Kick-off: folding survey quadcopter with green-laser lidar

Our field crews map riverbanks, harbours and the beds of shallow water. Hired aircraft cost us weather windows, so we will build our own: 60 a year, maintained in our depots. Please design a folding quadcopter with a 532 nm lidar that sees both land and bed.

What we need:

- 900 mm diagonally between rotor shafts, the size our landing pads and flight permits assume.
- Stowed, with battery and lidar aboard, it fits a 500 x 500 x 460 mm space in the van. Folding takes no tools.
- Take-off mass 11 kg with battery and lidar.
- 24 minutes in the air with the lidar, at about 1.4 kW. Our chargers serve 44.4 V packs.
- The payload mount carries 3.6 kg, since other sensors will follow. Crews change sensor and battery without tools.
- Full thrust at least 1.7 times the weight, even with the heaviest sensor.
- A swath of 80 degrees, unobstructed by the aircraft, with 25 scan lines and 12,000 shots a second inside it.
- Landings at 0.5 m/s on gravel, possibly one side first, and on stubble 65 mm high without touching the lidar's window.
- Work from 0 to 40 °C, in spray and passing showers.
- Laser safety to IEC 60825-1. The laser must go dark if the scan stops, the housing is opened or the aircraft is near the ground. A person beside the aircraft must be able to cut power to all the drives.
- A depot must be able to replace a damaged arm, leg or propeller with hand tools.

This is a premium tool. Data quality and days in service come before purchase cost, but 60 a year won't carry expensive tooling. Processes and suppliers are open.

**Design reasoning**

**What the weight asks of the rotors**

I start from 11 kg, or 27 N a rotor. With 900 mm across the diagonal, neighbouring shafts stand 636 mm apart. A 24 inch propeller would leave 27 mm between discs. An 18 inch one would need about 16 per cent more power. I take 21 inch, 532 mm over the tips, which leaves a little over 100 mm.

Ideal hover power is T^1.5/√(2ρA) = 190 W a rotor, 760 W in all. With 0.7 for the propeller and 0.8 for motor and controller that is 1.36 kW, and lidar and avionics bring it to 1.4 kW. A 12-cell, 16 Ah pack holds 44.4 x 16 = 710 Wh.

For gusts I want 57 N a rotor. At an estimated 5,400 rpm that takes 583 W / 0.7 / 565 rad/s = 1.47 N·m. The bought outrunner gives 1.5 N·m peak and 0.8 rated, and hovering with the heaviest sensor needs about 0.77. That leaves 2 and 4 per cent on estimated figures, which doesn't show that the motor is strong enough. Its torque, speed and winding heat must be measured on a thrust stand, and a stronger motor fitted if they fall short. Each has a 40 A controller against its 25 A peak. The controllers lie on the lower frame plate, because the arm tips are too slim for them.

**Which way the arms fold**

Folding sideways looks neat, but the hinges on one side are 361 mm apart and each arm reaches 230 mm past its hinge, so the tips would meet. I fold the arms down. Thrust then pushes the joint shut against a solid stop.

With the motors on top, the rotors would face outward when stowed and add 70 mm or more to the width. Hung under the tips, they fold inward. The blades are opened 10 degrees first, so they pass either side of the hinge. Stowed size is about 430 x 430 x 410 mm.

Thrust makes 57 N x 194 mm = 11 N·m at the fold. The tongue's square heel bears on the fork's floor about 8 mm above the axis, so heel and pins see 1.4 kN, even without help from the locking sleeve. Each of the two short pins shears at 700 N / 14.5 mm² = 48 MPa. Because the pins are short, the motor wires run straight through the axis. A sleeve on an M22 thread wedges over one 1:10 taper shared by fork and tongue, which takes out the play. Fork, tongue and sleeve are 7075, turned and black anodised. A sprung phenolic shoe holds the unlocked arm: 185 N x 12.8 mm x an assumed friction of 0.38 gives 0.9 N·m, against 0.43 kg x 9.81 x 0.17 m = 0.7. That friction must be measured.

The arm is a bought 18 x 15 mm carbon tube. Its stress is only 9.8 N·m x 9 mm / 2,668 mm⁴ = 33 MPa; stiffness is the difficulty. I estimate the arm's first bending mode at 55 to 65 Hz, and the rotors hover near 63 turns a second. A 25 x 22 tube would be nearly three times as stiff, but knuckle, sleeve and motor seat would grow with it, four times over. For now I keep the slim tube, fit blades in balanced pairs and have the flight controller filter that band. This is the first thing to measure. A filter doesn't save an arm from cracking in resonance, so the 25 x 22 tube must come in, with a fork neck stiffened as much, for more mass. At 70 GPa for both, each newton at the rotor moves the tip 0.012 mm through the neck and 0.009 through the tube, so the tube alone would lift the mode only to 65 to 77 Hz; both together give 93 to 110 at best, to be measured against the 90 turns a second of full thrust.

**The propeller's pivots**

At full speed a 24 g blade, its centre of mass 111 mm out, pulls 850 N on its 4 mm pin. Hub and cap hold the pin at both ends. Taken as freely supported, it bends to about 300 MPa, so the hub gets an overspeed test before anyone flies it. A thrown blade can kill, and a soft stainless pin could take a lasting bend at that stress. The pins are therefore hardened stainless to ISO 8734, well over 1,000 MPa strong.

**A frame around the battery**

The pack weighs 3.3 kg, so I stand it through the frame with its middle close to the frame's mid-plane. Two 2 mm plates, 26 mm apart, take each arm's 18 N·m as about 650 N of push and pull. Carbon plates would be lighter. Aluminium accepts pressed-in nuts and standoffs and spreads the controllers' heat, and I pay for that in mass. The plates are laser-cut, and root and leg blocks are milled. The covers are sintered PA12, because no mould pays at 60 sets.

The hatch comes off by one knob and the strap by two captive thumb screws; the pack has three hand plugs. A latching button in the tail is wired to the battery's own switch and takes power off all four drives without asking the flight controller.

**Legs that stay out of the picture**

Two struts splay 15 degrees to skids 396 mm apart. In the scan plane, the nearest part of a leg lies 58 degrees off vertical, outside the swath. With 3.6 kg aboard, a 0.5 m/s landing brings ½ x 12.2 x 0.5² = 1.5 J. The skid tubes bend 5 mm before a tee touches ground and absorb about 6 J together, 3 J on one side. The lowest screw heads under the window stand 78 mm up.

**Looking down through one mirror**

An oscillating mirror uses every shot but must stop and reverse for each line, beside the inertial unit. I choose a 45 degree mirror turning steadily at 1,800 rpm: 30 lines a second. The price is that most of each turn is blind. Of 60,000 shots a second, 60,000 x 80/360 = 13,300 fall in the swath. A 0.02 N·m frameless motor spins the mirror up in about a tenth of a second, on two preloaded 688 bearings.

The beam joins the axis at a small fold mirror in front of the 40 mm receiving lens, so both paths share one window. At 40 degrees off vertical the window frame leaves nearly 20 mm beside the centre ray, more than the mirror's 17 mm radius. At 45 degrees it leaves 13 mm, so a 90 degree swath works with weaker edges.

Laser, scanner, receiver and inertial unit share one 5 mm aluminium base. The case is sand-cast A356 with machined seats: milling it from solid would waste most of the block, and a die would never pay. The case also sheds the roughly 45 W, with a finned sink and fan on its rear wall. Key switch, lid switch, a 0.1 s timer fed by the mirror's index and a height signal must all agree, or the shutter falls shut.

**Hanging the sensor**

Four screws would be simple but need a tool. A 60 degree dovetail takes the sensor from the front; a sprung catch drops in and a thumb screw removes the play. Soft silicone bushes aim at 20 Hz, which would pass about a ninth of the vibration at 63 Hz. Their bolts and washers hold the load if the rubber tears.

**Putting it together**

Arms, legs, scanner bench and covers are built as units. Tray, controllers and arms go on the lower plate, then spacers and walls, then the upper plate closes the box. Legs, boards, mount and lidar follow, and propellers come last. For repair, an arm leaves with its root block by eight M3 screws, a leg by four M4 and a propeller by two M3, after the covers in the way are removed. For an arm the upper plate comes off as well, with the leg screws and the other arms' upper screws, because the motor's wires plug in beneath it.

**Check against the brief**

- Diagonal 900 mm: met; 898 at the arm tips, 904 at the blades.
- Stowed size and tool-free folding: met, about 430 x 430 x 410 mm.
- Mass 11 kg: missed. My tally is 11.6 kg; the aluminium frame is where I would look first. Carbon plates would save 0.55 kg x (1 - 1.55/2.7) = 0.23 kg, but lose the pressed-in nuts and the spreading of the controllers' heat. Before release 0.6 kg must come out, part by part, and with it whatever the stiffer arms and longer struts add.
- Power 1.4 kW: missed. At 11.6 kg I expect 1.5 kW. It falls back to 1.4 kW with the mass.
- 24 minutes: to be tested. It would use about 600 of 710 Wh, a thin reserve; what an aged pack still gives at 0 °C must be known before release.
- 44.4 V pack: met.
- Payload 3.6 kg: to be tested, for the bushes' sag and frequency.
- Thrust: to be tested. On paper it is 228 N / (12.2 x 9.81) = 1.9 times the weight with the heaviest sensor, but the motors have little in hand, and the hubs await their overspeed test.
- Sensor and battery changes without tools: met.
- Swath, lines and shots: met, 80 degrees clear, 30 and 13,300 a second. Depth reached in water is to be tested.
- Landing at 0.5 m/s: to be tested. One side first, a 12 x 10 mm skid tube would see about 350 N x 107 mm / 88 mm³ = 430 MPa beside its tee, which is high for so thin a tube. The 12 x 8 tube I use sees 430 / √(817/527) = 345 MPa, still to be compared with its maker's bending strength. Stubble: met on firm ground, 78 mm standing and about 69 mm with skids and bushes fully sprung; missed where the feet sink in by more than 4 mm. Struts 20 mm longer must add 19 mm; stowed, 430 mm of height still fits. All heights count from the ground, so frame, lidar and leads have to be set anew for them.
- 0 to 40 °C: to be tested; showers: missed. The lidar is sealed, but how warm its 45 W make it at 40 °C has to be worked out. The belly has open fan ports, and the fans, radio and converter behind them have no stated protection: the ports need baffles and drains, or these units must be sealed types.
- Laser safety: the interlocks are provided; classification is to be tested. In the timer's 0.1 s a stopped mirror sends 60,000 x 0.1 = 6,000 shots to one spot. That dose, with the shutter's closing time added, has to be worked out, and the timer shortened if it is too much. Drive cut-off: missed; the button serves only with the rotors at rest. While they turn, the way to the button leads through a gap of about 100 mm between two discs, so they must be stopped by radio. The person beside the aircraft must have a hand-held radio stop that opens the battery's own switch, proof against tripping in flight. Its receiver, its wiring and what it does when the link drops have to be worked out.
- Depot repair: met.
- Cost: not costed; for the tooling, the case's pattern and the moulds for feet and silicone bushes have to be priced.

The arms miss the stiffness they need: fork, tongue, sleeve and motor seat have to be drawn anew round the 25 x 22 tube. Neither these arms, nor the longer struts, nor the radio stop, nor the belly's protection from water, nor the saving in mass is in the model that follows, and all five hold up its release.

design.py (build123d, millimetres) builds the pieces and their assembly, and ends with product, the parts list, where each made piece names the folder of its shop programs. Its other words: bodies: what moves as one, the first standing still; joins: how the copies of a body hold; joints: a tree, each at 0 in the pose drawn; stops: copies that meet at the end of a range; followers: pushed along until they touch; springs: their two ends; cables: drawn only; order: each copy with the way it comes from, and how far; show: about six seconds of the product at work; carries: the load of its use; yearly: how many are made in a year; spec: the ratings, loads, sizes and flows of such a product; drives: what moves each axis; tools: tool points with their payload; balances: it walks, flies, swims or balances. Part 1 of 4:

FILE: design.py
"""Folding survey quadcopter, 900 mm, with a 532 nm lidar under its keel. Nose toward -y."""
import math

from build123d import *


PITCH = {2: 0.4, 2.5: 0.45, 3: 0.5, 4: 0.7, 6: 1, 8: 1.25}  # ISO 261, coarse
CLEAR = {2: 2.4, 2.5: 2.9, 3: 3.4, 4: 4.5}  # ISO 273, medium
CLINCH = {3: (4.2, 6.3, 1.5), 4: (5.4, 7.9, 2), 6: (8.7, 11, 4)}  # self-clinching nuts: hole, diameter, height
STANDOFF_HOLE, TAPPING_PILOT, LEAD_IN = 4.2, 2.3, 0.5
DOWEL, DOWEL_PRESS, DOWEL_SLIP, DOWEL_STOP = 4, 3.97, 4.02, 0.2  # ISO 2338 m6, its reamed holes, and how far off the floor it seats in a blind one
DOWEL_SLOT = 5  # overall length of the slot for the second dowel of a pair
SIDES = (1, -1)


def both(x, y):
    """A point and its three mirror images."""
    return [(x, y), (-x, y), (-x, -y), (x, -y)]


def polar(radius, count, start=0):
    return [(radius * math.cos(a), radius * math.sin(a)) for a in (math.radians(start + 360 * k / count) for k in range(count))]


def tan(degrees):
    return math.tan(math.radians(degrees))


PLATE, LOWER_Z, FRAME_GAP = 2, 287, 26
FLOOR_Z = LOWER_Z + PLATE
UPPER_Z = FLOOR_Z + FRAME_GAP
DECK_Z = UPPER_Z + PLATE
FRAME_FLAT, FRAME_FLAT_HALF, FRAME_CORNER, FRAME_CORNER_HALF = 146, 41, 150, 21
WALL_T, WALL_INSET, WALL_LONG, WALL_SHORT, WALL_MITRE = 1.5, 3.2, 79.6, 57, 1.1
TAB_W, TAB_PITCH, TAB_PLAY, TAB_LEAD, WALL_PLAY = 10, 32, 0.3, 1, 0.4
SPACER_D, SPACER_THREAD = 6, 8
SIDE_SPACERS = [(66, 118), (66, -118), (128, 38), (128, -38)]  # each holds a cover above and a pod below
SPACERS = [(s * x, s * y) for s in SIDES for x, y in SIDE_SPACERS]
LOWER_BAY, UPPER_BAY = (89, 198), (75, 183)  # openings for the tray and the battery
HATCHWAY_X, HATCHWAY = 80, (58, 38)  # openings over the motor controllers
DROP_X, DROP = 90, (30, 9)  # cable slots down to the pods
LEAD_HOLE, LOWER_LEADS, DATA_LEAD = 8, [(0, 112), (0, -112), (63, -74)], (-50, 104)
MAIN_LEAD, MAIN_HOLE, MAIN_BORE = (52, 107), 19, 15  # an XT60 passes the hole before the slit grommet goes in
MAIN_LEADS = [(s * MAIN_LEAD[0], s * MAIN_LEAD[1]) for s in SIDES]
INLET_AT, INLET_BODY, INLET_PLAY, INLET_BOLTS = (25, 109), (8.3, 16), 0.5, [(0, 11.5), (0, -11.5)]  # XT60 panel sockets under the hatch
DATA_AT = (-INLET_AT[0], INLET_AT[1])  # the socket for the battery's switch and telemetry
DRIVER_HOLE = 7  # over the keel covers' screws

# ---- Arms: x runs along the arm from the middle of its root block
ARM_NAMES = ("front right", "rear right", "rear left", "front left")
ARM_ANGLES, DIHEDRAL, ROOT_R, MOTOR_X = (-45, 45, 135, 225), 5, 130, 320
ROOT_BACK, ROOT_FRONT, ROOT_W, ROOT_FACE, ROOT_CORNER = -19, 21, 34, 19, 3
ROOT_WAIST, ROOT_WAIST_L, ROOT_BOLTS, ROOT_THREAD = 26, 14, both(11.5, 13), 7
SHANK_D, SHANK_END, SHANK_BORE, FIT = 18, -18, 10, 0.04
ROOT_DOWEL_L, ROOT_DOWEL_FLOOR = 6, 6.5  # clocks the fork
FORK_D, FORK_BORE, FORK_BORE_END = 20, 11, 26
KNUCKLE_D, KNUCKLE_TAPER, FOLD_X, FOLD = 22.6, 10, 126, 90  # one 1:10 taper runs over fork and tongue under the sleeve
FORK_SLOT, FORK_FLOOR, FORK_NOSE, HEEL, HEEL_R = 15, 12.9, 9.8, 12.85, 12.82
TONGUE_W, TONGUE_SLOT, TONGUE_SHOULDER, TONGUE_END = 14.9, 9, 10, 148
PIN_D, PIN_L, PIN_SEAT, PIN_PLAY, PIN_GLUE, PIN_HEAD, PIN_HEAD_T, PIN_SINK_D, PIN_M = 5, 5.8, 10.6, 0.05, 0.03, 7, 0.8, 7.5, 2.5
BRAKE_BORE, BRAKE_D, BRAKE_WAY, BRAKE_L, BRAKE_TRAVEL = 14.5, 14.3, 9.4, 6, 1.6  # the sprung shoe on the tongue's heel
FOLD_SPRING = {"wire": 2.2, "outer": 14.2, "active_coils": 7, "free_length": 36, "fitted_length": 25}  # 185 N
SPIGOT_D, SPIGOT_L = 14.8, 45
LOCK_M, LOCK_PITCH, LOCK_X, LOCK_THREAD, LOCK_RELIEF, LOCK_TRAVEL = 22, 1.5, 99, 7, 3, 36
SLEEVE_D, SLEEVE_L, SLEEVE_EDGE, CONE_D = 29, 46, 1.2, 26
ARM_D, ARM_BORE, ARM_L = 18, 15, 152
CLOCK_HOLE, SPIGOT_CLOCK_X, SEAT_CLOCK_X = 3.05, 170, -27  # M3 screws in two holes of the tube set the rotor's axis
SEAT_R, SEAT_H, SEAT_EDGE, SEAT_BLEND, SEAT_NOSE = 22, 21, 3, 4, 20
SOCKET_END, SOCKET_W, SOCKET_FLOOR, SOCKET_WAY = -46, 24, TONGUE_END + ARM_L - MOTOR_X, 11
LUG_END, LUG_Y, SEAT_CLAMPS, CLAMP_SINK, HEAD_SINK_D = -27, 21.5, [(-41, 14), (-33, 14)], 3.5, 6
SLIT, SLIT_SAW, SEAT_SLIT_END = 1.2, 40, (-36, 28)
SEAT_POCKET, SEAT_FLOOR, MOTOR_PILOT = 27, 3.5, 10
CAP_D, CAP_T, CAP_SCREWS, CAP_THREAD = 38, 1.5, [(0, 16.5), (0, -16.5)], 6
LAMP_M, LAMP_D, LAMP_H, LAMP_SHANK = 10, 14, 7, 7
BUSH_BORE, BUSH_D, BUSH_L = 9.5, SOCKET_WAY + 0.3, 8

# ---- Rotors: z runs down from the motor's mounting face
MOTOR_D, MOTOR_BASE_D, MOTOR_BASE_H, MOTOR_RING, MOTOR_H = 72, 32, 4.5, 15.2, 17.5
MOTOR_BOLTS, HUB_BOLTS, MOTOR_STUD = polar(10, 4, 45), [(10, 0), (-10, 0)], 6
STATOR_D, STATOR_SLOTS, MOTOR_POLES, MOTOR_SHAFT = 66, 24, 28, 5
HUB_D, HUB_T, HUB_RIB, HUB_CAP_T, HUB_CAP_TOP, HUB_PIN_L, HUB_PIN_FLOOR, HUB_PIN_DEPTH, HUB_SCREW_SINK = 36, 4.5, 8.5, 6, 30, 16, 0.8, 4.5, 4
PIVOT, ROOT_EYE, BLADE_T, BLADE_SHANK, NYLON_T, WAVE_T = 12, 15, 6, 20, 0.8, 1.8
SPLAY = 10  # so far open, the blades pass either side of the fork as the arm folds
HUB_GAP = NYLON_T + BLADE_T + WAVE_T
BLADE = [(16, 13, 0, 5.2, 0), (28, 17, 10, 5, 0), (50, 36, 23, 4.8, 0), (80, 48, 23, 4.4, 0), (120, 44, 17, 3.6, 0), (170, 34, 13, 2.8, 0),
         (212, 25, 10, 2.1, 0), (234, 20, 9, 1.8, -2), (246, 14, 9, 1.6, -7), (254, 7, 9, 1.4, -14)]  # span, chord, angle, thickness, droop

# ---- Landing gear
SKID_X, FOOT_D, FOOT_DROP, LEG_ANGLE = 198, 22, 2, 15
SKID_Z = FOOT_D / 2 + FOOT_DROP
LEG_TOP_X = SKID_X - (LOWER_Z - SKID_Z) * tan(LEG_ANGLE)
STRUT_D, STRUT_BORE, STRUT_L, STRUT_TOP, STRUT_CLOCK_Z = 20, 17, 260, 14, 26
SKID_D, SKID_BORE, SKID_L, FOOT_L, FOOT_SOLE = 12, 8, 300, 48, 10
GLUE, SINTERED_GLUE = 0.2, 0.4  # play in a glued seat
BRACKET_W, BRACKET_R, BRACKET_L, COLLAR_D, COLLAR_L = 30, 7, 40, 27, 17
COLLAR_LUG, COLLAR_LUG_W, COLLAR_SCREW, COLLAR_SLIT, LEG_BOLTS, LEG_THREAD = 21, 14, (-15.5, 7), 14, both(8, 9), 7
LEG_BLOCK, LEG_BLOCK_R, LEG_BLOCK_BORE = (26, 28), 4, 14
TEE_D, TEE_H, TEE_BAR_D, TEE_BAR_L, TEE_WAIST = 27, 38, 16, 58, 15  # 5 off the ground: the skids spring 6 J before it touches

# ---- Skin. Rows: height, half width, half length, fullness
SKIN, LAP = 2, 0.4
CANOPY = [(DECK_Z, 145, 142, 2.2), (330, 138, 139, 2.25), (345, 125, 133, 2.35), (360, 108, 123, 2.5), (372, 90, 110, 2.7), (381, 71, 91, 2.9), (385, 55, 69, 2.9)]
HATCH_LOW, HATCH_HIGH, HATCH_LAP, HATCH_BOSS = 38, 50, 5, 20  # half widths at deck and crown
HATCH_GAP, TAPE_T, TAPE_W, KNOB_SEAL_D, KNOB_SEAL_T, KNOB_SEAL_SET = 1, 1.5, 4, 18, 1, 0.8  # seals under hatch and knob
HATCH_DRAW = 2  # between boss and strap, which its pad bows upward
CROWN_Z = CANOPY[-1][0] + HATCH_GAP + SKIN
TURRET, TURRET_D, TURRET_Z, WELL_D, WELL_FLOOR = (89, 25), 34, 387, 8.5, 3
RADOME = [(34, 340), (26, 392), (21, 407), (15, 410)]
KNOB_D, KNOB_H, KNOB_SHANK, KNOB_SHANK_L, KNOB_M, KNOB_STUD, KNOB_RELIEF = 46, 7, 10, 11, 6, 10.5, (4.6, 1.5)
BELLY = [(LOWER_Z, 107, 103, 5), (275, 106, 101, 4.5), (262, 101, 96, 4), (251, 89, 88, 3.5), (245, 72, 78, 3), (243, 56, 66, 3)]
PORT_X, PORT_Z, PORT_D, PORT_BORE, PORT_Y, PORT_DEPTH, PORT_WALL = 74, 263, 43.6, 40.4, 106, 12, 6
EAR_W, EAR_T = 11, 3
STUB_AT, WHIP_AT, WHIP_ANGLE, GROMMET_AT, BOSS_D, BOSS_FLOOR, NUT_WELL = (69, -70, 240), (101, -45, 252), 25, (58, -60, 240), 17, 3, 10.4
KEEL_W, KEEL_Z, KEEL_END, KEEL_EDGE = 84, 235, 142, 6
NOSE_SCREWS, FPV_Z, FPV_SCREWS, BUTTON_Z = [(35, -120), (-35, -120)], 252, 10, 258
FPV_RECESS, FPV_DEPTH = (28, 20), 1.5

# ---- Battery bay and avionics
TRAY_T, TRAY_L, TRAY_FLANGE, TRAY_BOLTS, MODULE_BOLTS, MODULE_Z = 2, 196, 57, both(51, 60), (28, -28), 266
BATTERY, CUSHION_T, STRAP_PAD_T, PAD_T = (72, 180, 121), 6, 12, 3
LOOP_X, LOOP_W, LOOP_SPAN, LOOP_RISE, LOOP_T = 24, 12, 100, 14, 1.5  # the pack's two lifting loops
BATTERY_Z = KEEL_Z + TRAY_T + CUSHION_T
STRAP_T, STRAP_W, STRAP_SPAN, STRAP_FLANGE, STRAP_BOLT, STRAP_Z, STRAP_SCREW_L, STRAP_SCREW_NECK = 3, 30, 190, 117, 108, 375, 12, 4
ESC, ESC_AT, ESC_BOLT, ESC_PLUG_Y, ESC_PLUG_H = (52, 32, 13), both(84, 21), 14, 11, 6
POWER_BOARD, POWER_AT, POWER_BOLTS, BOARD_T, BOARD_R, STANDOFF_H = (58, 74), (73, 58), both(25, 33), 1.6, 3, 8
POWER_PLUGS = {"battery": (-19, -17), "front drive": (-10, -31), "rear drive": (8, -31), "front bus": (24.5, -23), "rear bus": (24.5, -14), "fan": (24.5, -5.5), "radio": (24.5, 5.5),
               "converter": (14, -10), "avionics": (-14, 31), "link": (-2, 31)}
XT60, XT30, XH = 7.2, 5, 2.5  # pitch of the poles
TWIN = 1.2  # pitch of two cores in one crimp
AVIONICS, AVIONICS_AT = (46, 42), (76, -47)
MODULE, MODULE_FOOT = (20, 70, 28), 4

# ---- Payload mount
MOUNT, MOUNT_T, MOUNT_CORNER, ISOLATORS = (82, 104), 3, 11, both(30, 38)
ISOLATOR_D, ISOLATOR_T, ISOLATOR_NECK, ISOLATOR_BORE, SLEEVE_BORE, PENNY_D, PENNY_T = 17, 4, 11, 7, 4.2, 16, 1.2
MOUNT_Z = KEEL_Z - PENNY_T - ISOLATOR_T - MOUNT_T
CLAMP_BLOCK, CLAMP_Z = (42, MOUNT[1]), 205
CLAMP_POCKETS = [((32, 27), (0, -33.5), 12), *[((10, 28), (s * 12, 28), 15) for s in SIDES]]  # size, place, depth
DOVETAIL_W, DOVETAIL_H, DOVETAIL_ANGLE, DOVETAIL_PLAY, LOCK_PIN_Z, LOCK_TIP_X, LOCK_SCREW_L = 21.6, 7, 60, 0.1, 208.5, 6.5, 16
LOCK_FLAT_X, LOCK_FLAT, LOCK_FLAT_R = 11, (12, 14), 4.5  # a notch in the shoe's flank, square to the lock screw's hole
FLARE_L, FLARE_ANGLE, FLARE_CHAMFER = 10, 12, 2  # lead-in of the slot's mouth and of the shoe's nose
SHOE, SHOE_FLANGE, SHOE_POCKET, SHOE_POCKET_R, SHOE_POCKET_Y = (30, 90), 6, (14, 26), 5.5, 24
SHOE_DOWELS, SHOE_DOWEL_L = [(0, s * SHOE_POCKET_Y) for s in SIDES], 12  # payload face: two 4 mm dowels, an M4 either side of each
SHOE_BOLTS = [(x, y + s * 7) for x, y in SHOE_DOWELS for s in SIDES]
STOP_PIN, STOP_PIN_Z, STOP_PIN_L = (7.5, SHOE[1] / 2 + DOWEL / 2), 207, 12
KEY_PIN, KEY_PIN_L, KEY_PIN_H, KEY_WAY = (0, -41), 10, 3, 6  # on the shoe's tail; it keeps a lidar out that is turned round
CATCH_T, CATCH_H, CATCH_PLAY, CATCH_PIVOT, CATCH_PIN_L, CATCH_LIFT = 8, 8, 0.4, (6, 219), 24, 8  # the safety catch
CATCH_TAIL, CATCH_HOOK, CATCH_TAB, CATCH_BITE, CATCH_LAND, CATCH_RAMP = -12, 35.2, 72, 3, 2, 30
CATCH_SLOT_END, CATCH_WINDOW, CATCH_SPRING_Y, CATCH_SPRING_HOLE, CATCH_SPRING_SINK = -17, (19, 41), -8, 5.5, 1.5
CATCH_SPRING = {"wire": 0.6, "outer": 5, "active_coils": 6, "free_length": 12, "fitted_length": 8.5}  # 8 N

# ---- Lidar case
CASE, CASE_R, CASE_Z, RIM_Z, LID_TOP, CASE_DRAFT, CASE_EDGE = (184, 190), 24, 85, 167, 180, 3, 14
CASE_WALL, CASE_FLOOR, CASE_BOSS_D, CASE_THREAD, CASE_BLEND = 3.2, 4, 11, 8, 3
CASE_BOLTS = both(79.5, 82.5) + [(84.5, -15), (-84.5, -15)]
GASKET_T, GASKET_SET, LID_GASKET_T, LID_GASKET_SET = 1, 0.8, 2, 1.3
LID_Z = RIM_Z + LID_GASKET_SET
LID_EDGE, LID_RIM, LID_T, LID_SINK, LID_PAD, LID_THREAD, LID_BLEND, LID_LAND = 6, 5, 3, 6, (12, 26), 7, 5, 6.4
EYE_X, EYE_Z, BEZEL_D, BEZEL_H, BEZEL_TOP, BEZEL_M, BEZEL_SHANK, BEZEL_BORE, EYE_D, EYE_T = -42, 131, 60, 8, 50, 22, 9, 17, 25, 2
BEZEL_LAND, BEZEL_GASKET, BEZEL_GASKET_T, BEZEL_GASKET_SET = 30, 46, 2, 1.5
SOCKET_AT, PANEL_M = (-52, 152), 12  # M12 x 1, IEC 61076-2-101
SINK, SINK_AT, SINK_BASE, SINK_FINS, SINK_GAP, SINK_BOLTS = (58, 50, 16), (28, 130), 3, 8, 6, both(16, 16)
KEY_AT, VENT_AT, WARNING_AT, FAN_LEAD_AT, FAN_LEAD_HOLE = (-24, 152), (-40, 113), (-36, 133), (58, 160), 5

# ---- Inside the lidar
SCAN_Y, AXIS_Z, BASE_Z, BASE_T = -14, 125, 100, 5
WINDOW, GLASS, GLASS_T, WINDOW_FRAME, WINDOW_LIP = (124, 36), (134, 45), 2, (142, 62), 2
WINDOW_BOLTS = [(x, s * 27) for x in (-50, 0, 50) for s in SIDES]
WINDOW_DEPTH = GLASS_T + 2 * GASKET_SET
BASE, BASE_R, BASE_NOTCH, BASE_WINDOW = (162, 168), 22, 20, (104, 40)
BASE_SEATS, BASE_SEAT_D, BASE_SEAT_THREAD = [(-52, -60), (62, -55), (32, 66)], 14, 6.1
GAP_PAD, GAP_PADS = (30, 30, 7), [(57, 33), (-52, 40)]  # under laser and processor, they lead the base's heat into the case
SPREADER, SPREADER_PAD_T = (34, 40, 5), 1.25  # the processor's heat spreader lies on the base through a pad
MIRROR_Y, MIRROR_D, MIRROR_BACK, MIRROR_GLASS, MIRROR_GLASS_T = -42, 36, 6, 34, 3
WEDGE_REAR, WEDGE_TIP, WEDGE_STEPS = -4, 28, ((4.5, 8), (-6, 1.5))  # two steps (x, z) balance wedge and glass in both planes
BEARING_BORE, BEARING_D, BEARING_W, BEARING_GAP, RING_PLAY, PRELOAD_T = 8, 16, 5, 5, 0.1, 1.5  # 688
HOUSING_Z, HOUSING_L, HOUSING_W, HOUSING_R, HOUSING_LIP, HOUSING_WAY = -6, 30, 36, 5, 2, 14  # z from the mirror's back
BEARING_Z = HOUSING_Z - HOUSING_LIP - BEARING_W
RETAINER_Z = BEARING_Z - BEARING_GAP - BEARING_W
RETAINER_T, RETAINER_WEB, RING_FLOAT, SCAN_STATOR_D, SCAN_STATOR_BORE, SCAN_STATOR_L = 3, 1.2, 0.3, 25, 14.4, 8
COIL_D, COIL_END, COIL_ROOM, LEAD_SLOT = 21, 1.5, 21.6, 4
STATOR_Z = RETAINER_Z - RETAINER_T - SCAN_STATOR_L
SHOULDER_D, NUT_M, NUT_L, STUB_D, STUB_L = 10, 6, 4.5, 4, 4.8
END_COVER_D, END_COVER_T, END_PILOT, END_COVER_BORE, END_BOLTS, END_THREAD = 44, 2, 1, 16, [(13, 13), (-13, -13)], 6
STAND_THREAD, HOUSING_BOLTS, HOUSING_DOWELS, BASE_DOWEL_L = 6, [(s * 12, y) for s in SIDES for y in (-54, -72)], [(0, -54), (0, -72)], 10
POST_Y, POST_D, POST_H, POST_FLAT, POST_HOLE, FOLD_GLASS = 11, 7, 30, 10, 2.5, (6, 7, 1)
POST_FOOT, POST_BOLTS, POST_DOWELS = (33, 8, 6), [(s * 7, 0) for s in SIDES], [(s * 13, 0) for s in SIDES]
LENS_Y, LENS_D, LENS_EDGE, LENS_T = 33, 40, 3, 15
BARREL_D, BARREL_MOUTH, BARREL_STEP, BARREL_NECK, BARREL_L, BARREL_M = 45, 10, 11, 30, 31, 42  # from the lens's seat
BARREL_CLEAR, BARREL_CLEAR_L, BARREL_WAY = 37, 9, 22
FILTER_D, FILTER_T, STOP_D, STOP_L, STOP_T, STOP_BORE, STOP_HOLE = 40, 2, 18, 5, 1, 8, 1.5
STOP_ROOM, STOP_WEB, STOP_WAY, STOP_SCREW_L = 21, 2, 12, 6
HOOD_BORE, HOOD_T, HOOD_SET = 11, 3, 2  # black foam between field stop and detector
RING_D, RING_BORE, RING_THREAD, RING_RELIEF, RING_L = 44, 37.5, 6, 1.5, 14.5
HOLDER_Y, HOLDER_W, HOLDER_L, HOLDER_BOLT, HOLDER_DOWEL = 52, 42, 14, 15, 7
HOLDER_BOLTS = [(s * HOLDER_BOLT, HOLDER_Y) for s in SIDES]
LASER, LASER_AT, LASER_BOLTS, LASER_DOWELS = (40, 70, 50), (60, 33), both(14, 22), [(0, 28), (0, -28)]
IMU, IMU_AT, IMU_BOLTS = (32, 46, 24), (40, -59), [(10, 17), (-10, -17)]
PMT, PMT_AT, PMT_BOLTS = (22, 19, 50), (0, LENS_Y + BARREL_L + HOOD_SET + 9.5), [(6, 0), (-6, 0)]
REFERENCE, REFERENCE_AT = (7, 8, 32), (-21, POST_Y)
STACK, STACK_AT, STACK_BOLTS, STACK_RISE = (54, 62), (-52, 40), both(23, 27), (6, 15, 20)
STACK_Z = [BASE_Z + sum(STACK_RISE[:k + 1]) + k * BOARD_T for k in range(3)]
REED_AT, MAGNET_AT, MAGNET = (-52, 55), (-63, 55), (8, 15)  # over the reed's end, where its field runs along the blades
SUPPLY_PLUGS = {"inlet": (0, 26), "key": (13, 26), "fan": (22.5, 17), "laser": (22.5, 7), "motor": (22.5, -17), "control": (-3, -26.5), "processor": (-22.5, -16), "receiver": (12, -26.5),
                "index": (-13.5, -18), "lamp": (22.5, -4)}
RECEIVER_PLUGS = {"supply": (12, -26), "detector": (22.5, 17), "echo": (22.5, 6), "reference": (22.5, -17), "high gain": (-22.5, 14), "low gain": (-22.5, 0), "start": (-22.5, -14)}


def about(centre, points):
    return [(centre[0] + x, centre[1] + y) for x, y in points]


BASE_SCREWS = HOUSING_BOLTS + HOLDER_BOLTS + about((0, POST_Y), POST_BOLTS) + [REFERENCE_AT] + about(LASER_AT, LASER_BOLTS) + about(IMU_AT, IMU_BOLTS) + about(PMT_AT, PMT_BOLTS)
BASE_DOWELS = HOUSING_DOWELS + [(s * HOLDER_DOWEL, HOLDER_Y) for s in SIDES] + about((0, POST_Y), POST_DOWELS) + about(LASER_AT, LASER_DOWELS)
LOW = (Align.CENTER, Align.CENTER, Align.MIN)


# ======== Features; each works on the part that is being built

def rod(d, start, end, mode=Mode.ADD):
    way = Vector(end) - Vector(start)
    add(Solid.make_cylinder(d / 2, way.length, Plane(Vector(start), z_dir=way)), mode=mode)


def bore(d, start, end):
    rod(d, start, end, Mode.SUBTRACT)


def fitted_bore(d, mouth, floor):
    """An H7 bore with a lead-in."""
    bore(d, mouth, floor)
    add(Solid.make_cone(d / 2 + LEAD_IN, d / 2, LEAD_IN, Plane(Vector(mouth), z_dir=Vector(floor) - Vector(mouth))), mode=Mode.SUBTRACT)


def holes(points, d, z0, z1):
    with Locations(*[(x, y, (z0 + z1) / 2) for x, y in points]):
        Cylinder(d / 2, abs(z1 - z0), mode=Mode.SUBTRACT)


def tapped(m, at, way, depth, pitches=3):
    """A blind thread, drilled so many pitches deeper."""
    bore(m, at, Vector(at) + Vector(way) * depth)
    bore(m - PITCH[m], at, Vector(at) + Vector(way) * (depth + pitches * PITCH[m]))


def dowel_seats(hole, slot, inward):
    """For two dowels: a reamed hole that places the piece, and a slot in line with it that keeps it from turning and takes up their pitch."""
    hole, slot, inward = Vector(hole), Vector(slot), Vector(inward)
    bore(DOWEL_SLIP, hole, hole + inward)
    with BuildSketch(Plane(slot, x_dir=slot - hole, z_dir=inward)) as plan:
        SlotOverall(DOWEL_SLOT, DOWEL_SLIP)
    extrude(plan.sketch, amount=inward.length, dir=inward, mode=Mode.SUBTRACT)


def block(size, z0, z1, r=0, at=(0, 0), mode=Mode.ADD):
    """A rectangle with corners of radius r, from one height to another."""
    with BuildSketch(Plane((*at, min(z0, z1)))) as plan:
        RectangleRounded(*size[:2], r) if r else Rectangle(*size[:2])
    extrude(plan.sketch, amount=abs(z1 - z0), mode=mode)


def section(points, plane):
    with BuildSketch(plane) as outline:
        with BuildLine():
            Polyline(*points, close=True)
        make_face()
    return outline.sketch


def turned(profile, mode=Mode.ADD):
    """Revolves (diameter, z) points about Z."""
    revolve(section([(d / 2, z) for d, z in profile], Plane.XZ), Axis.Z, mode=mode)


def turned_x(profile):
    """Revolves (diameter, x) points about X."""
    revolve(section([(x, d / 2) for d, x in profile], Plane.XY), Axis.X)


def blended(sketch, radius):
    """The sketch with its hollow corners filled to a radius."""
    face = sketch.faces()[0]
    hollow = [v for v in face.vertices() if sum(face.is_inside(Vector(v) + Vector(*p)) for p in polar(0.05, 24, 7)) > 13]
    return face.fillet_2d(radius, hollow)


def ring(outer, inner, length):
    with BuildPart() as part:
        Cylinder(outer / 2, length, align=LOW)
        Cylinder(inner / 2, length, align=LOW, mode=Mode.SUBTRACT)
    return part.part


def oval(z, half_w, half_l, n):
    """A level outline between an ellipse (n = 2) and a rectangle."""
    reach = [(abs(x) ** n + abs(y) ** n) ** (-1 / n) for x, y in polar(1, 32, 180)]
    points = [(half_w * x * r, half_l * y * r, z) for (x, y), r in zip(polar(1, 32, 180), reach)]
    return Wire([Edge.make_spline([Vector(p) for p in points], periodic=True, parameters=list(range(33)))])


def dome(rows, grow=0, past=0):
    """A solid lofted through rows, its skin moved out by grow and its open end drawn out by past."""
    up, moved = math.copysign(1, rows[-1][0] - rows[0][0]), []
    for k, (z, half_w, half_l, n) in enumerate(rows):
        before, after = rows[max(k - 1, 0)], rows[min(k + 1, len(rows) - 1)]
        slope = math.atan2(before[1] - after[1], abs(after[0] - before[0]))
        out, rise = grow * math.cos(slope), grow * math.sin(slope)
        if k == 0:
            out, rise = grow / math.cos(slope), -past
        elif k == len(rows) - 1:
            out, rise = grow * tan(15), grow
        moved.append(oval(z + up * rise, half_w + out, half_l + out, n))
    return Solid.make_loft(moved)


def hat(width, depth, reach, t, length):
    """A hat section bent at a radius of t: outer width, floor's underside to flange's underside, half width over the flanges."""
    w = width / 2
    half = [(w, 0), (w, depth), (reach, depth), (reach, depth + t), (w - t, depth + t), (w - t, t)]
    with BuildSketch(Plane.XZ.offset(-length / 2)) as outline:
        with BuildLine():
            Polyline(*half, *[(-x, z) for x, z in half[::-1]], close=True)
        make_face()
        for (x, z), r in zip(half, (2 * t, t, 0, 0, 2 * t, t)):
            if r:
                fillet([v for v in outline.vertices() if abs(abs(v.X) - x) < 0.01 and abs(v.Y - z) < 0.01], r)
    extrude(outline.sketch, amount=length, dir=(0, -1, 0))


# ======== Where the links stand

PLATE_EDGE_X = (FRAME_CORNER - ROOT_R) * math.cos(math.radians(DIHEDRAL)) + (FRAME_GAP / 2 + PLATE) * math.sin(math.radians(DIHEDRAL))  # along the arm
HALVES = [Rot(0, 0, 0), Rot(0, 0, 180)]  # the right and the left side are alike
FLIP, ALONG_X = Rot(180, 0, 0), Rot(0, 90, 0)
ROOTS = [Rot(0, 0, a) * Pos(ROOT_R, 0, FLOOR_Z + FRAME_GAP / 2) for a in ARM_ANGLES]
ARMS = [root * Rot(0, -DIHEDRAL, 0) for root in ROOTS]
SEATS = [arm * Pos(MOTOR_X, 0, 0) for arm in ARMS]
MOTORS = [seat * Pos(0, 0, -SEAT_H / 2) * FLIP for seat in SEATS]
HUBS = [motor * Pos(0, 0, MOTOR_H) for motor in MOTORS]
PIVOTS = [hub * Pos(0, s * PIVOT, HUB_T) for hub in HUBS for s in SIDES]
BLADES = [pivot * Pos(0, 0, NYLON_T + BLADE_T / 2) * Rot(0, 180, 0) for pivot in PIVOTS]  # folded, inward along the arm
LEG_TOPS = [half * Pos(LEG_TOP_X, 0, LOWER_Z) for half in HALVES]
LEGS = [top * Rot(0, 180 - LEG_ANGLE, 0) * Rot(0, 0, 180) for top in LEG_TOPS]  # z runs down the strut, x outward
SKIDS = [half * Pos(SKID_X, 0, SKID_Z) for half in HALVES]
FEET = [skid * Plane((0, -s * SKID_L / 2, -FOOT_DROP), x_dir=(0, 0, 1), z_dir=(0, -s, 0)).location for skid in SKIDS for s in SIDES]
STUB, GROMMET = Pos(*STUB_AT) * FLIP, Pos(*GROMMET_AT) * FLIP
WHIP = Pos(*WHIP_AT) * Rot(0, 180 - WHIP_ANGLE, 0)
SPINDLE = Plane((0, MIRROR_Y, AXIS_Z), x_dir=(0, 0, 1), z_dir=(0, 1, 0)).location
RECEIVER = Plane((0, LENS_Y, AXIS_Z), x_dir=(0, 0, 1), z_dir=(0, 1, 0)).location
HOLDER = RECEIVER * Pos(0, 0, HOLDER_Y - LENS_Y)
POST, POST_FACE = Pos(0, POST_Y, BASE_Z), Rot(0, 0, -45)


def on_case(x, z, side):
    """A place on the case's front (-1) or rear (1) wall, z pointing out of it."""
    y = CASE[1] / 2 - (RIM_Z - z) * tan(CASE_DRAFT)
    return Plane((x, side * y, z), x_dir=(1, 0, 0), z_dir=(0, side, -tan(CASE_DRAFT))).location


EYE, SINK_PLACE = on_case(EYE_X, EYE_Z, -1), on_case(*SINK_AT, 1)
SOCKET, KEY, VENT, WARNING, FAN_LEAD = (on_case(*place, 1) for place in (SOCKET_AT, KEY_AT, VENT_AT, WARNING_AT, FAN_LEAD_AT))


def spot(place, *point):
    return tuple((place * Pos(*point)).position)


def way(place, *direction):
    return tuple((place * Pos(*direction)).position - place.position)


def frame_corners():
    quarter = [(FRAME_FLAT, -FRAME_FLAT_HALF), (FRAME_FLAT, FRAME_FLAT_HALF), *[spot(Rot(0, 0, 45), FRAME_CORNER, s * FRAME_CORNER_HALF, 0)[:2] for s in (-1, 1)]]
    return [Vector(spot(Rot(0, 0, 90 * k), x, y, 0)) for k in range(4) for x, y in quarter]


def wall_place(start, end, distance):
    """A wall's middle on the floor, so far along a plate's edge; x along the edge."""
    along = (end - start).normalized()
    inward = Vector(-along.Y, along.X)
    inward *= math.copysign(1, -inward.dot(start))
    return Plane(start + along * distance + inward * WALL_INSET, x_dir=along, z_dir=(0, 0, 1)).location


CORNERS = frame_corners()
LONG_WALLS = [wall_place(CORNERS[k], CORNERS[k + 1], FRAME_FLAT_HALF) for k in range(0, 16, 4)]
SHORT_WALLS = [wall_place(CORNERS[a], CORNERS[b], WALL_MITRE + WALL_SHORT / 2) for k in range(0, 16, 4) for a, b in ((k + 1, k + 2), (k, k - 1))]
ROOT_SCREWS = [spot(root, x, y, 0)[:2] for root in ROOTS for x, y in ROOT_BOLTS]
LEG_SCREWS = [spot(top, x, y, 0)[:2] for top in LEG_TOPS for x, y in LEG_BOLTS]
ESC_SCREWS = [(x + s * ESC_BOLT, y) for x, y in ESC_AT for s in SIDES]
KEEL_SCREWS = [(s * x, s * y) for s in SIDES for x, y in NOSE_SCREWS]
POWER_SCREWS = [(s * x, s * y) for s in SIDES for x, y in about(POWER_AT, POWER_BOLTS)]
DECK_SOCKETS = [(s * INLET_AT[0], s * INLET_AT[1]) for s in SIDES] + [DATA_AT]
INLET_SCREWS = [p for socket in DECK_SOCKETS for p in about(socket, INLET_BOLTS)]
STRAP_SCREWS = [(0, s * STRAP_BOLT) for s in SIDES]


# ======== Centre frame

def plate_outline(bay):
    with BuildSketch() as plan:
        Polygon(*CORNERS, align=None)
        fillet(plan.vertices(), 4)
        RectangleRounded(*bay, 2, mode=Mode.SUBTRACT)
        with Locations(*[wall * Pos(s * TAB_PITCH / 2, 0) for wall in LONG_WALLS + SHORT_WALLS for s in SIDES]):
            Rectangle(TAB_W + TAB_PLAY, WALL_T + TAB_PLAY, mode=Mode.SUBTRACT)
    return plan.sketch


def make_lower_plate():
    with BuildPart() as plate:
        extrude(plate_outline(LOWER_BAY), amount=PLATE)
        holes(ROOT_SCREWS + SPACERS + TRAY_BOLTS + ESC_SCREWS + KEEL_SCREWS, CLEAR[3], 0, PLATE)
        holes(LEG_SCREWS, CLEAR[4], 0, PLATE)
        holes(LOWER_LEADS, LEAD_HOLE, 0, PLATE)
        for s in SIDES:
            block(DROP, 0, PLATE, 4, (s * DROP_X, 0), Mode.SUBTRACT)
    return plate.part


def make_upper_plate():
    with BuildPart() as plate:
        extrude(plate_outline(UPPER_BAY), amount=PLATE)
        holes(ROOT_SCREWS + SPACERS, CLEAR[3], 0, PLATE)
        holes(POWER_SCREWS, STANDOFF_HOLE, 0, PLATE)
        holes(STRAP_SCREWS, CLINCH[4][0], 0, PLATE)
        holes([DATA_LEAD], LEAD_HOLE, 0, PLATE)
        holes(MAIN_LEADS, MAIN_HOLE, 0, PLATE)
        holes(LEG_SCREWS, CLEAR[4], 0, PLATE)
        holes(KEEL_SCREWS, DRIVER_HOLE, 0, PLATE)
        holes(INLET_SCREWS, 2.7, 0, PLATE)
        for socket in DECK_SOCKETS:
            block([size + INLET_PLAY for size in INLET_BODY], 0, PLATE, 1, socket, Mode.SUBTRACT)
        for s in SIDES:
            block(HATCHWAY, 0, PLATE, 6, (s * HATCHWAY_X, 0), Mode.SUBTRACT)
    return plate.part


def wall(length):
    """Bonded into the lower plate's slots; the deck finds the upper tabs by their chamfers."""
    with BuildPart() as part:
        with BuildSketch() as outline:
            Rectangle(length, FRAME_GAP - WALL_PLAY)
            with GridLocations(TAB_PITCH, 0, 2, 1):
                Rectangle(TAB_W, FRAME_GAP + 2 * PLATE - 0.4)
            chamfer([v for v in outline.vertices() if abs(v.Y) > FRAME_GAP / 2], TAB_LEAD)
        extrude(amount=WALL_T)
    return part.part


def make_long_wall():
    return wall(WALL_LONG)


def make_short_wall():
    return wall(WALL_SHORT)


def make_frame_spacer():
    with BuildPart() as spacer:
        Cylinder(SPACER_D / 2, FRAME_GAP, align=LOW)
        holes([(0, 0)], 3 - PITCH[3], 0, FRAME_GAP)
        holes([(0, 0)], 3, 0, SPACER_THREAD)
        holes([(0, 0)], 3, FRAME_GAP - SPACER_THREAD, FRAME_GAP)
    return spacer.part


# ======== Arms

def root_outline():
    with BuildSketch() as plan:
        with Locations(((ROOT_BACK + ROOT_FRONT) / 2, 0)):
            RectangleRounded(ROOT_FRONT - ROOT_BACK, ROOT_W, ROOT_CORNER)
        with Locations(*[(0, s * (ROOT_WAIST / 2 + 5)) for s in SIDES]):
            RectangleRounded(ROOT_WAIST_L, 10, 3.3, mode=Mode.SUBTRACT)
    return plan.sketch


def make_root_block():
    """Bolted between the plates; its bore and face set the arm's dihedral."""
    half, arm = FRAME_GAP / 2, Rot(0, -DIHEDRAL, 0)
    with BuildPart() as root:
        extrude(root_outline(), amount=half, both=True)
        split(bisect_by=Plane(spot(arm, ROOT_FACE, 0, 0), z_dir=way(arm, 1, 0, 0)), keep=Keep.BOTTOM)
        fitted_bore(SHANK_D, spot(arm, ROOT_FACE, 0, 0), spot(arm, ROOT_BACK - 2, 0, 0))
        bore(CLEAR[4], (0, -ROOT_W, 0), (0, ROOT_W, 0))
        bore(DOWEL_PRESS, (0, 0, 0), spot(arm, 0, 0, FRAME_GAP))
        holes(ROOT_BOLTS, 3 - PITCH[3], -half, half)
        for s in SIDES:
            holes(ROOT_BOLTS, 3, s * half, s * (half - ROOT_THREAD))
    return root.part


SHANK, LOCK_END = SHANK_D - FIT, LOCK_X + LOCK_THREAD
KNUCKLE_X, BRAKE_X = LOCK_END + LOCK_RELIEF, FOLD_X - HEEL - BRAKE_L
SPRING_X = BRAKE_X - FOLD_SPRING["fitted_length"]


def on_taper(x):
    """The knuckle's diameter there, and the place."""
    return KNUCKLE_D + (x - KNUCKLE_X) / KNUCKLE_TAPER, x


FORK_PROFILE = [(SHANK_BORE, SHANK_END), (SHANK - 1.6, SHANK_END), (SHANK, SHANK_END + 0.8), (SHANK, ROOT_FACE), (FORK_D, ROOT_FACE), (FORK_D, LOCK_X - 1), (LOCK_M, LOCK_X), (LOCK_M, LOCK_END),
                (FORK_D, LOCK_END), (FORK_D, KNUCKLE_X), on_taper(KNUCKLE_X), on_taper(FOLD_X + FORK_NOSE), (BRAKE_BORE, FOLD_X + FORK_NOSE), (BRAKE_BORE, SPRING_X), (FORK_BORE, SPRING_X),
                (FORK_BORE, FORK_BORE_END), (SHANK_BORE, FORK_BORE_END - (FORK_BORE - SHANK_BORE) / 2 * tan(20))]


def make_hinge_fork():
    """Its shank is bedded in the root block with retaining compound; the dowel clocks it and the two screws hold it in."""
    with BuildPart() as fork:
        turned_x(FORK_PROFILE)
        block((40, FORK_SLOT), -20, 20, at=(FOLD_X - FORK_FLOOR + 20, 0), mode=Mode.SUBTRACT)
        with BuildSketch(Plane.XZ):  # the ears are round about the pins
            with Locations((FOLD_X, 0)):
                Rectangle(20, 30, align=(Align.MIN, Align.CENTER))
                Circle(FORK_NOSE, mode=Mode.SUBTRACT)
        extrude(amount=20, both=True, mode=Mode.SUBTRACT)
        bore(PIN_D, (FOLD_X, -20, 0), (FOLD_X, 20, 0))
        for s in SIDES:
            bore(PIN_SINK_D, (FOLD_X, s * PIN_SEAT, 0), (FOLD_X, s * 20, 0))
        bore(4, (0, -20, 0), (0, 20, 0))
        holes([(0, 0)], DOWEL_SLIP, ROOT_DOWEL_FLOOR, SHANK_D)
    return fork.part


SPIGOT_END, TAPER_END = TONGUE_END + SPIGOT_L, KNUCKLE_X + (CONE_D - KNUCKLE_D) * KNUCKLE_TAPER
TONGUE_PROFILE = [(SHANK_BORE, FOLD_X - HEEL), on_taper(FOLD_X - HEEL), (CONE_D, TAPER_END), (CONE_D, TONGUE_END - 1), (CONE_D - 2, TONGUE_END), (SPIGOT_D, TONGUE_END),
                  (SPIGOT_D, SPIGOT_END - 0.8), (SPIGOT_D - 1.6, SPIGOT_END), (SHANK_BORE, SPIGOT_END)]


def make_hinge_tongue():
    """Its square heel stops it when spread. The brake shoe rubs on the round lower corner, and drops onto the cheeks' edges as a detent when it is folded."""
    with BuildPart() as tongue:
        turned_x(TONGUE_PROFILE)
        for width, y in ((10, TONGUE_W / 2 + 5), (10, -TONGUE_W / 2 - 5), (TONGUE_SLOT, 0)):
            block((40, width), -20, 20, at=(FOLD_X + TONGUE_SHOULDER - 20, y), mode=Mode.SUBTRACT)
        with BuildSketch(Plane.XZ):
            with Locations((FOLD_X, 0)):
                Rectangle(20, 20, align=(Align.MAX, Align.MAX))
                Circle(HEEL_R, mode=Mode.SUBTRACT)
        extrude(amount=20, both=True, mode=Mode.SUBTRACT)
        bore(PIN + PIN_PLAY, (FOLD_X, -20, 0), (FOLD_X, 20, 0))
        bore(3, (SPIGOT_CLOCK_X, 0, 0), (SPIGOT_CLOCK_X, -SPIGOT_D, 0))
    return tongue.part


PIN = PIN_D - PIN_GLUE
PIN_PROFILE = [(0, -PIN_HEAD_T), (PIN_HEAD, -PIN_HEAD_T), (PIN_HEAD, 0), (PIN, 0), (PIN, PIN_L - 0.3), (PIN - 0.6, PIN_L), (0, PIN_L)]


def make_hinge_pin():
    """Bonded in the ear, down to its head; the sleeve covers it. It is drawn out, warm, by its thread."""
    with BuildPart() as pin:
        turned(PIN_PROFILE)
        holes([(0, 0)], PIN_M, -PIN_HEAD_T, PIN_L)
    return pin.part


def make_brake_shoe():
    """Holds the unlocked arm with 0.9 N m, more than its weight; the cables run through it."""
    return ring(BRAKE_D, BRAKE_WAY, BRAKE_L)


def coil(spring):
    return ring(spring["outer"], spring["outer"] - 2 * spring["wire"], spring["fitted_length"])


def make_fold_spring():
    return coil(FOLD_SPRING)


def drilled_tube(outer, inner, length, places, side):
    """Ground carbon tube along z, with holes in one line through the wall on that side of y."""
    with BuildPart() as tube:
        add(ring(outer - FIT, inner, length))
        for z in places:
            bore(CLOCK_HOLE, (0, 0, z), (0, side * outer, z))
    return tube.part


def make_arm_tube():
    return drilled_tube(ARM_D, ARM_BORE, ARM_L, [x - TONGUE_END for x in (SPIGOT_CLOCK_X, MOTOR_X + SEAT_CLOCK_X)], -1)


SLEEVE_PROFILE = [(LOCK_M, 0), (SLEEVE_D - 2 * SLEEVE_EDGE, 0), (SLEEVE_D, SLEEVE_EDGE), (SLEEVE_D, SLEEVE_L - 0.4), (SLEEVE_D - 0.8, SLEEVE_L),
                  (on_taper(LOCK_X + SLEEVE_L)[0], SLEEVE_L), (on_taper(LOCK_END)[0], LOCK_THREAD), (LOCK_M, LOCK_THREAD)]


def make_lock_sleeve():
    """Screws out along the fork and wedges on the taper, which centres it on fork and tongue at once."""
    with BuildPart() as sleeve:
        turned(SLEEVE_PROFILE)
    return sleeve.part


def seat_outline():
    back = SOCKET_END - SEAT_EDGE - 2
    with BuildSketch() as plan:
        Circle(SEAT_R)
        Rectangle(-back, SOCKET_W, align=(Align.MAX, Align.CENTER))
        with Locations((back, 0)):
            Rectangle(LUG_END - back, LUG_Y, align=(Align.MIN, Align.MIN))
        fillet([v for v in plan.vertices() if abs(v.Y - LUG_Y) < 0.01 and v.X > back + 1], SEAT_BLEND)
    return blended(plan.sketch, 3.2)


def make_motor_seat():
    top = SEAT_H / 2
    with BuildPart() as seat:
        extrude(seat_outline(), amount=top, both=True)
        fillet(seat.edges().group_by(Axis.Z)[0] + seat.edges().group_by(Axis.Z)[-1], SEAT_EDGE)
        block((SEAT_NOSE - SOCKET_END, 60), -SEAT_H, SEAT_H, at=((SEAT_NOSE + SOCKET_END) / 2, 0), mode=Mode.INTERSECT)
        holes([(0, 0)], SEAT_POCKET, SEAT_FLOOR - top, top)
        holes([(0, 0)], MOTOR_PILOT, -top, 0)
        holes(MOTOR_BOLTS, CLEAR[3], -top, 0)
        fitted_bore(ARM_D, (SOCKET_END, 0, 0), (SOCKET_FLOOR, 0, 0))
        bore(SOCKET_WAY, (SOCKET_FLOOR, 0, 0), (0, 0, 0))
        bore(LAMP_M, (0, 0, 0), (SEAT_NOSE, 0, 0))
        bore(3, (SEAT_CLOCK_X, 0, 0), (SEAT_CLOCK_X, -SOCKET_W, 0))
        with BuildSketch():
            with Locations((SEAT_SLIT_END[0] - 30, SEAT_SLIT_END[1])):
                SlotCenterToCenter(60, SLIT_SAW)
        extrude(amount=SLIT / 2, both=True, mode=Mode.SUBTRACT)
        holes(SEAT_CLAMPS, 3, -top, 0)
        holes(SEAT_CLAMPS, CLEAR[3], 0, top)
        holes(SEAT_CLAMPS, HEAD_SINK_D, top - CLAMP_SINK, top)
        for x, y in CAP_SCREWS:
            tapped(2.5, (x, y, top), (0, 0, -1), CAP_THREAD)
    return seat.part


def make_seat_cap():
    with BuildPart() as cap:
        Cylinder(CAP_D / 2, CAP_T, align=LOW)
        holes(CAP_SCREWS, 2.7, 0, CAP_T)
    return cap.part


def make_cable_bush():
    """Lines the way from the tube into the seat's pocket."""
    with BuildPart() as bush:
        turned([(BUSH_BORE, -1), (SOCKET_WAY + 3, -1), (SOCKET_WAY + 3, 0), (BUSH_D, 0), (BUSH_D, BUSH_L), (BUSH_BORE, BUSH_L)])
    return bush.part


def make_lamp():
    with BuildPart() as lamp:
        Cylinder(LAMP_D / 2, LAMP_H, align=LOW)
        fillet(lamp.edges().sort_by(Axis.Z)[-1], 4)
        rod(LAMP_M, (0, 0, 0), (0, 0, -LAMP_SHANK))
    return lamp.part


# ======== Rotors

MOTOR_BEARINGS, MOTOR_BEARING_D, MOTOR_BEARING_W, MOTOR_BOSS_Z, MOTOR_PLUG_H = (1, 6.5), 11, 4, 11, 13


def make_motor_base():
    """The spigot on its back centres it in the seat and carries the keyed phase plug."""
    with BuildPart() as base:
        turned([(0, -MOTOR_PLUG_H), (MOTOR_PILOT - 1, -MOTOR_PLUG_H), (MOTOR_PILOT - 0.1, 0.5 - MOTOR_PLUG_H), (MOTOR_PILOT - 0.1, 0), (MOTOR_BASE_D, 0), (MOTOR_BASE_D, MOTOR_BASE_H),
                (14, MOTOR_BASE_H), (14, MOTOR_BOSS_Z - 0.5), (MOTOR_BEARING_D, MOTOR_BOSS_Z - 0.5), (MOTOR_BEARING_D, MOTOR_BEARINGS[0]), (0, MOTOR_BEARINGS[0])])
        holes(MOTOR_BOLTS, 3, 0, MOTOR_BASE_H)
    return base.part


def make_motor_bearing():
    return ring(MOTOR_BEARING_D, MOTOR_SHAFT + 0.06, MOTOR_BEARING_W)


def make_motor_stator():
    with BuildPart() as stator:
        turned([(14, 5), (46, 5), (46, 13.5), (40, 13.5), (40, 8), (14, 8)])
        with Locations((0, 0, 9.7)):
            with PolarLocations(27.3, STATOR_SLOTS):
                Box(9.4, 5, 9.6)  # coils
            with PolarLocations(STATOR_D / 2 - 0.9, STATOR_SLOTS):
                Box(1.4, 6.8, 8)  # pole shoes
    return stator.part


def make_motor_bell():
    with BuildPart() as bell:
        turned([(MOTOR_D - 2.4, MOTOR_BASE_H), (MOTOR_D, MOTOR_BASE_H), (MOTOR_D, MOTOR_RING - 0.6), (MOTOR_D - 4, MOTOR_RING + 1.2), (28, MOTOR_H - 0.6), (26, MOTOR_H), (MOTOR_STUD - FIT, MOTOR_H),
                (MOTOR_STUD - FIT, MOTOR_H + 3), (0, MOTOR_H + 3), (0, 1.3), (MOTOR_SHAFT, 1.3), (MOTOR_SHAFT, MOTOR_BOSS_Z), (26, MOTOR_BOSS_Z), (26, MOTOR_RING), (MOTOR_D - 2.4, MOTOR_RING - 0.2)])
        with Locations((0, 0, 9.7)):
            with PolarLocations(STATOR_D / 2 + 1.15, MOTOR_POLES):
                Box(1.7, 6, 8)  # magnets
        holes(polar(24, 6, 30), 17, MOTOR_RING - 1, MOTOR_H)
        holes(HUB_BOLTS, 3, MOTOR_BOSS_Z, MOTOR_H)
    return bell.part


HUB_PINS = [(0, s * PIVOT) for s in SIDES]


def make_propeller_hub():
    """Its rib sets the blades' gap and stops them at either end. The pins are bonded in blind holes, and leave no lasting stress in it."""
    with BuildPart() as hub:
        Cylinder(HUB_D / 2, HUB_T + HUB_GAP, align=LOW)
        for s in SIDES:
            block((2 * HUB_D, HUB_D), HUB_T, HUB_T + HUB_GAP, at=(0, s * (HUB_RIB + HUB_D) / 2), mode=Mode.SUBTRACT)
        holes([(0, 0)], MOTOR_STUD, 0, HUB_T + HUB_GAP)
        holes(HUB_BOLTS, CLEAR[3], 0, HUB_T + HUB_GAP)
        holes(HUB_PINS, DOWEL_SLIP, HUB_PIN_FLOOR, HUB_T)
    return hub.part


HUB_CAP_PROFILE = [(0, 0), (HUB_D, 0), (HUB_D, 3.5), (HUB_CAP_TOP, HUB_CAP_T), (0, HUB_CAP_T)]

def make_hub_cap():
    """Its blind holes carry the pins' lower ends and keep them from working out."""
    with BuildPart() as cap:
        turned(HUB_CAP_PROFILE)
        holes(HUB_PINS, DOWEL + PIN_PLAY, 0, HUB_PIN_DEPTH)
        holes(HUB_BOLTS, CLEAR[3], 0, HUB_CAP_T)
        holes(HUB_BOLTS, HEAD_SINK_D, HUB_CAP_T - HUB_SCREW_SINK, HUB_CAP_T)
    return cap.part


def airfoil(x, chord, angle, thickness, droop, hand):
    lead, place = min(0.5, 0.33 + 2.5 / chord), Pos(x, 0, droop) * Rot(hand * angle, 0, 0)
    upper, lower = [(0, 0), (0.06, 0.3), (0.3, 0.55), (0.65, 0.44), (1, 0.1)], [(1, -0.1), (0.65, -0.27), (0.3, -0.42), (0.06, -0.28), (0, 0)]
    upper, lower = ([Vector(spot(place, 0, hand * (lead - u) * chord, v * thickness)) for u, v in side] for side in (upper, lower))
    return Wire([Edge.make_spline(upper), Edge.make_line(upper[-1], lower[0]), Edge.make_spline(lower)])


def blade(hand):
    with BuildPart() as part:
        with BuildSketch():
            Circle(ROOT_EYE / 2)
            Rectangle(BLADE_SHANK, ROOT_EYE, align=(Align.MIN, Align.CENTER))
        extrude(amount=BLADE_T / 2, both=True)
        add(Solid.make_loft([airfoil(*row, hand) for row in BLADE]))
        holes([(0, 0)], DOWEL + 0.06, -BLADE_T, BLADE_T)
    return part.part


def make_blade_ccw():
    return blade(1)


def make_blade_cw():
    return blade(-1)


# ======== Landing gear

BRACKET_END = BRACKET_L + COLLAR_L
BRACKET_TOP = Plane(spot(LEGS[0].inverse(), LEG_TOP_X, 0, LOWER_Z), x_dir=way(LEGS[0].inverse(), 1, 0, 0), z_dir=way(LEGS[0].inverse(), 0, 0, 1))


def collar_outline():
    with BuildSketch() as plan:
        Circle(COLLAR_D / 2)
        Rectangle(COLLAR_LUG, COLLAR_LUG_W, align=(Align.MAX, Align.CENTER))
    return blended(plan.sketch, 3.2)


def make_leg_bracket():
    """z runs down the strut. A slit collar grips the strut, which stands on the bore's floor."""
    x, z = COLLAR_SCREW[0], BRACKET_END - COLLAR_SCREW[1]
    with BuildPart() as bracket:
        block((BRACKET_W, BRACKET_W), -10, BRACKET_L, BRACKET_R)
        split(bisect_by=BRACKET_TOP, keep=Keep.BOTTOM)
        extrude(Pos(0, 0, BRACKET_L) * collar_outline(), amount=COLLAR_L)
        fitted_bore(STRUT_D, (0, 0, BRACKET_END), (0, 0, STRUT_TOP))
        block((60, SLIT), BRACKET_END - COLLAR_SLIT, BRACKET_END, mode=Mode.SUBTRACT)
        bore(CLEAR[4], (x, 0, z), (x, 20, z))
        bore(4, (x, 0, z), (x, -20, z))
        bore(3, (0, 0, STRUT_CLOCK_Z), (0, BRACKET_W, STRUT_CLOCK_Z))
        for point in LEG_BOLTS:
            tapped(4, BRACKET_TOP.from_local_coords(point), -BRACKET_TOP.z_dir, LEG_THREAD)
    return bracket.part


def make_strut_tube():
    return drilled_tube(STRUT_D, STRUT_BORE, STRUT_L, [STRUT_CLOCK_Z - STRUT_TOP], 1)


def make_leg_block():
    """Clamped between the plates over each leg, so that a landing pulls and pushes them and doesn't bend them."""
    with BuildPart() as part:
        block(LEG_BLOCK, 0, FRAME_GAP, LEG_BLOCK_R)
        holes([(0, 0)], LEG_BLOCK_BORE, 0, FRAME_GAP)
        holes(LEG_BOLTS, CLEAR[4], 0, FRAME_GAP)
    return part.part


def make_skid_tee():
    """z runs up the strut, y along the skid."""
    floor = (LOWER_Z - SKID_Z) / math.cos(math.radians(LEG_ANGLE)) - STRUT_TOP - STRUT_L
    with BuildPart() as tee:
        turned([(0, 0), (TEE_WAIST, 0), (TEE_D, 10), (TEE_D, 18), (TEE_D - 2, 20), (TEE_D - 3, TEE_H), (0, TEE_H)])
        rod(TEE_BAR_D, (0, -TEE_BAR_L / 2, 0), (0, TEE_BAR_L / 2, 0))
        holes([(0, 0)], STRUT_D + SINTERED_GLUE, floor, TEE_H)
        bore(SKID_D + SINTERED_GLUE, (0, -TEE_BAR_L, 0), (0, TEE_BAR_L, 0))
    return tee.part


FOOT_WAIST = -14  # its widest ring, where the mould parts


def make_foot():
    """x is up: the skid lies above its middle, on a thick sole."""
    r, mouth = FOOT_D / 2, FOOT_SOLE - FOOT_L
    with BuildPart() as foot:
        with BuildSketch(Plane.XZ):
            with BuildLine():
                Polyline((r, FOOT_WAIST), (r - 0.5, mouth + 10), (r - 1.5, mouth), (0, mouth), (0, FOOT_SOLE), (r - 8.4, FOOT_SOLE))
                RadiusArc((r - 8.4, FOOT_SOLE), (r - 0.4, FOOT_SOLE - 8), 8)
                Line((r - 0.4, FOOT_SOLE - 8), (r, FOOT_WAIST))
            make_face()
        revolve(axis=Axis.Z)
        holes([(FOOT_DROP, 0)], SKID_D + GLUE, mouth, 0)
    return foot.part


# ======== Skin. Covers are built in the product's frame

def spine(less=0):
    """The band of the canopy that the hatch covers."""
    spread = (HATCH_HIGH - HATCH_LOW) / (CROWN_Z - DECK_Z)
    side = [(HATCH_LOW - less + spread * (z - DECK_Z), z) for z in (DECK_Z - 10, CROWN_Z + 10)]
    return section([*side, *[(-x, z) for x, z in side[::-1]]], Plane.XZ)


def make_side_cover():
    x, y = TURRET
    with BuildPart(mode=Mode.PRIVATE) as room:
        add(dome(CANOPY, -SKIN, 1))
        rod(TURRET_D - 2 * SKIN, (x, y, 345), (x, y, TURRET_Z - BOSS_FLOOR))
        holes(SIDE_SPACERS, WELL_D + 2 * SKIN - 0.5, DECK_Z - 2, CROWN_Z)
    with BuildPart() as cover:
        add(dome(CANOPY))
        rod(TURRET_D, (x, y, 345), (x, y, TURRET_Z))
        add(room.part, mode=Mode.SUBTRACT)
        split(bisect_by=Plane.YZ.offset(20))
        extrude(spine(HATCH_LAP), amount=200, both=True, mode=Mode.SUBTRACT)
        holes([TURRET], 8.4, TURRET_Z - 5, TURRET_Z)
        holes(SIDE_SPACERS, WELL_D, DECK_Z + WELL_FLOOR, CROWN_Z)
        holes(SIDE_SPACERS, CLEAR[3], DECK_Z, DECK_Z + WELL_FLOOR)
    return cover.part


def make_battery_hatch():
    """Laps over both side covers; the knob draws it onto their seals, until its boss stops on the battery strap."""
    with BuildPart() as hatch:
        add(dome(CANOPY, HATCH_GAP + SKIN))
        add(dome(CANOPY, HATCH_GAP, 1), mode=Mode.SUBTRACT)
        extrude(spine(), amount=200, both=True, mode=Mode.INTERSECT)
        rod(HATCH_BOSS, (0, 0, STRAP_Z + HATCH_DRAW), (0, 0, CROWN_Z - 1))
        holes([(0, 0)], KNOB_SHANK + 0.6, STRAP_Z, CROWN_Z)
    return hatch.part


def make_hatch_seal():
    """Foam tape along a side cover's edge, squeezed by a third."""
    edge = (HATCH_LAP - TAPE_W) / 2
    with BuildPart() as tape:
        add(dome(CANOPY, TAPE_T))
        add(dome(CANOPY, 0, 1), mode=Mode.SUBTRACT)
        split(bisect_by=Plane.YZ.offset(20))
        extrude(spine(edge), amount=200, both=True, mode=Mode.INTERSECT)
        extrude(spine(edge + TAPE_W), amount=200, both=True, mode=Mode.SUBTRACT)
    return tape.part


KNOB_END, KNOB_THREAD_END = -KNOB_SHANK_L - KNOB_STUD, -KNOB_SHANK_L - KNOB_RELIEF[1]
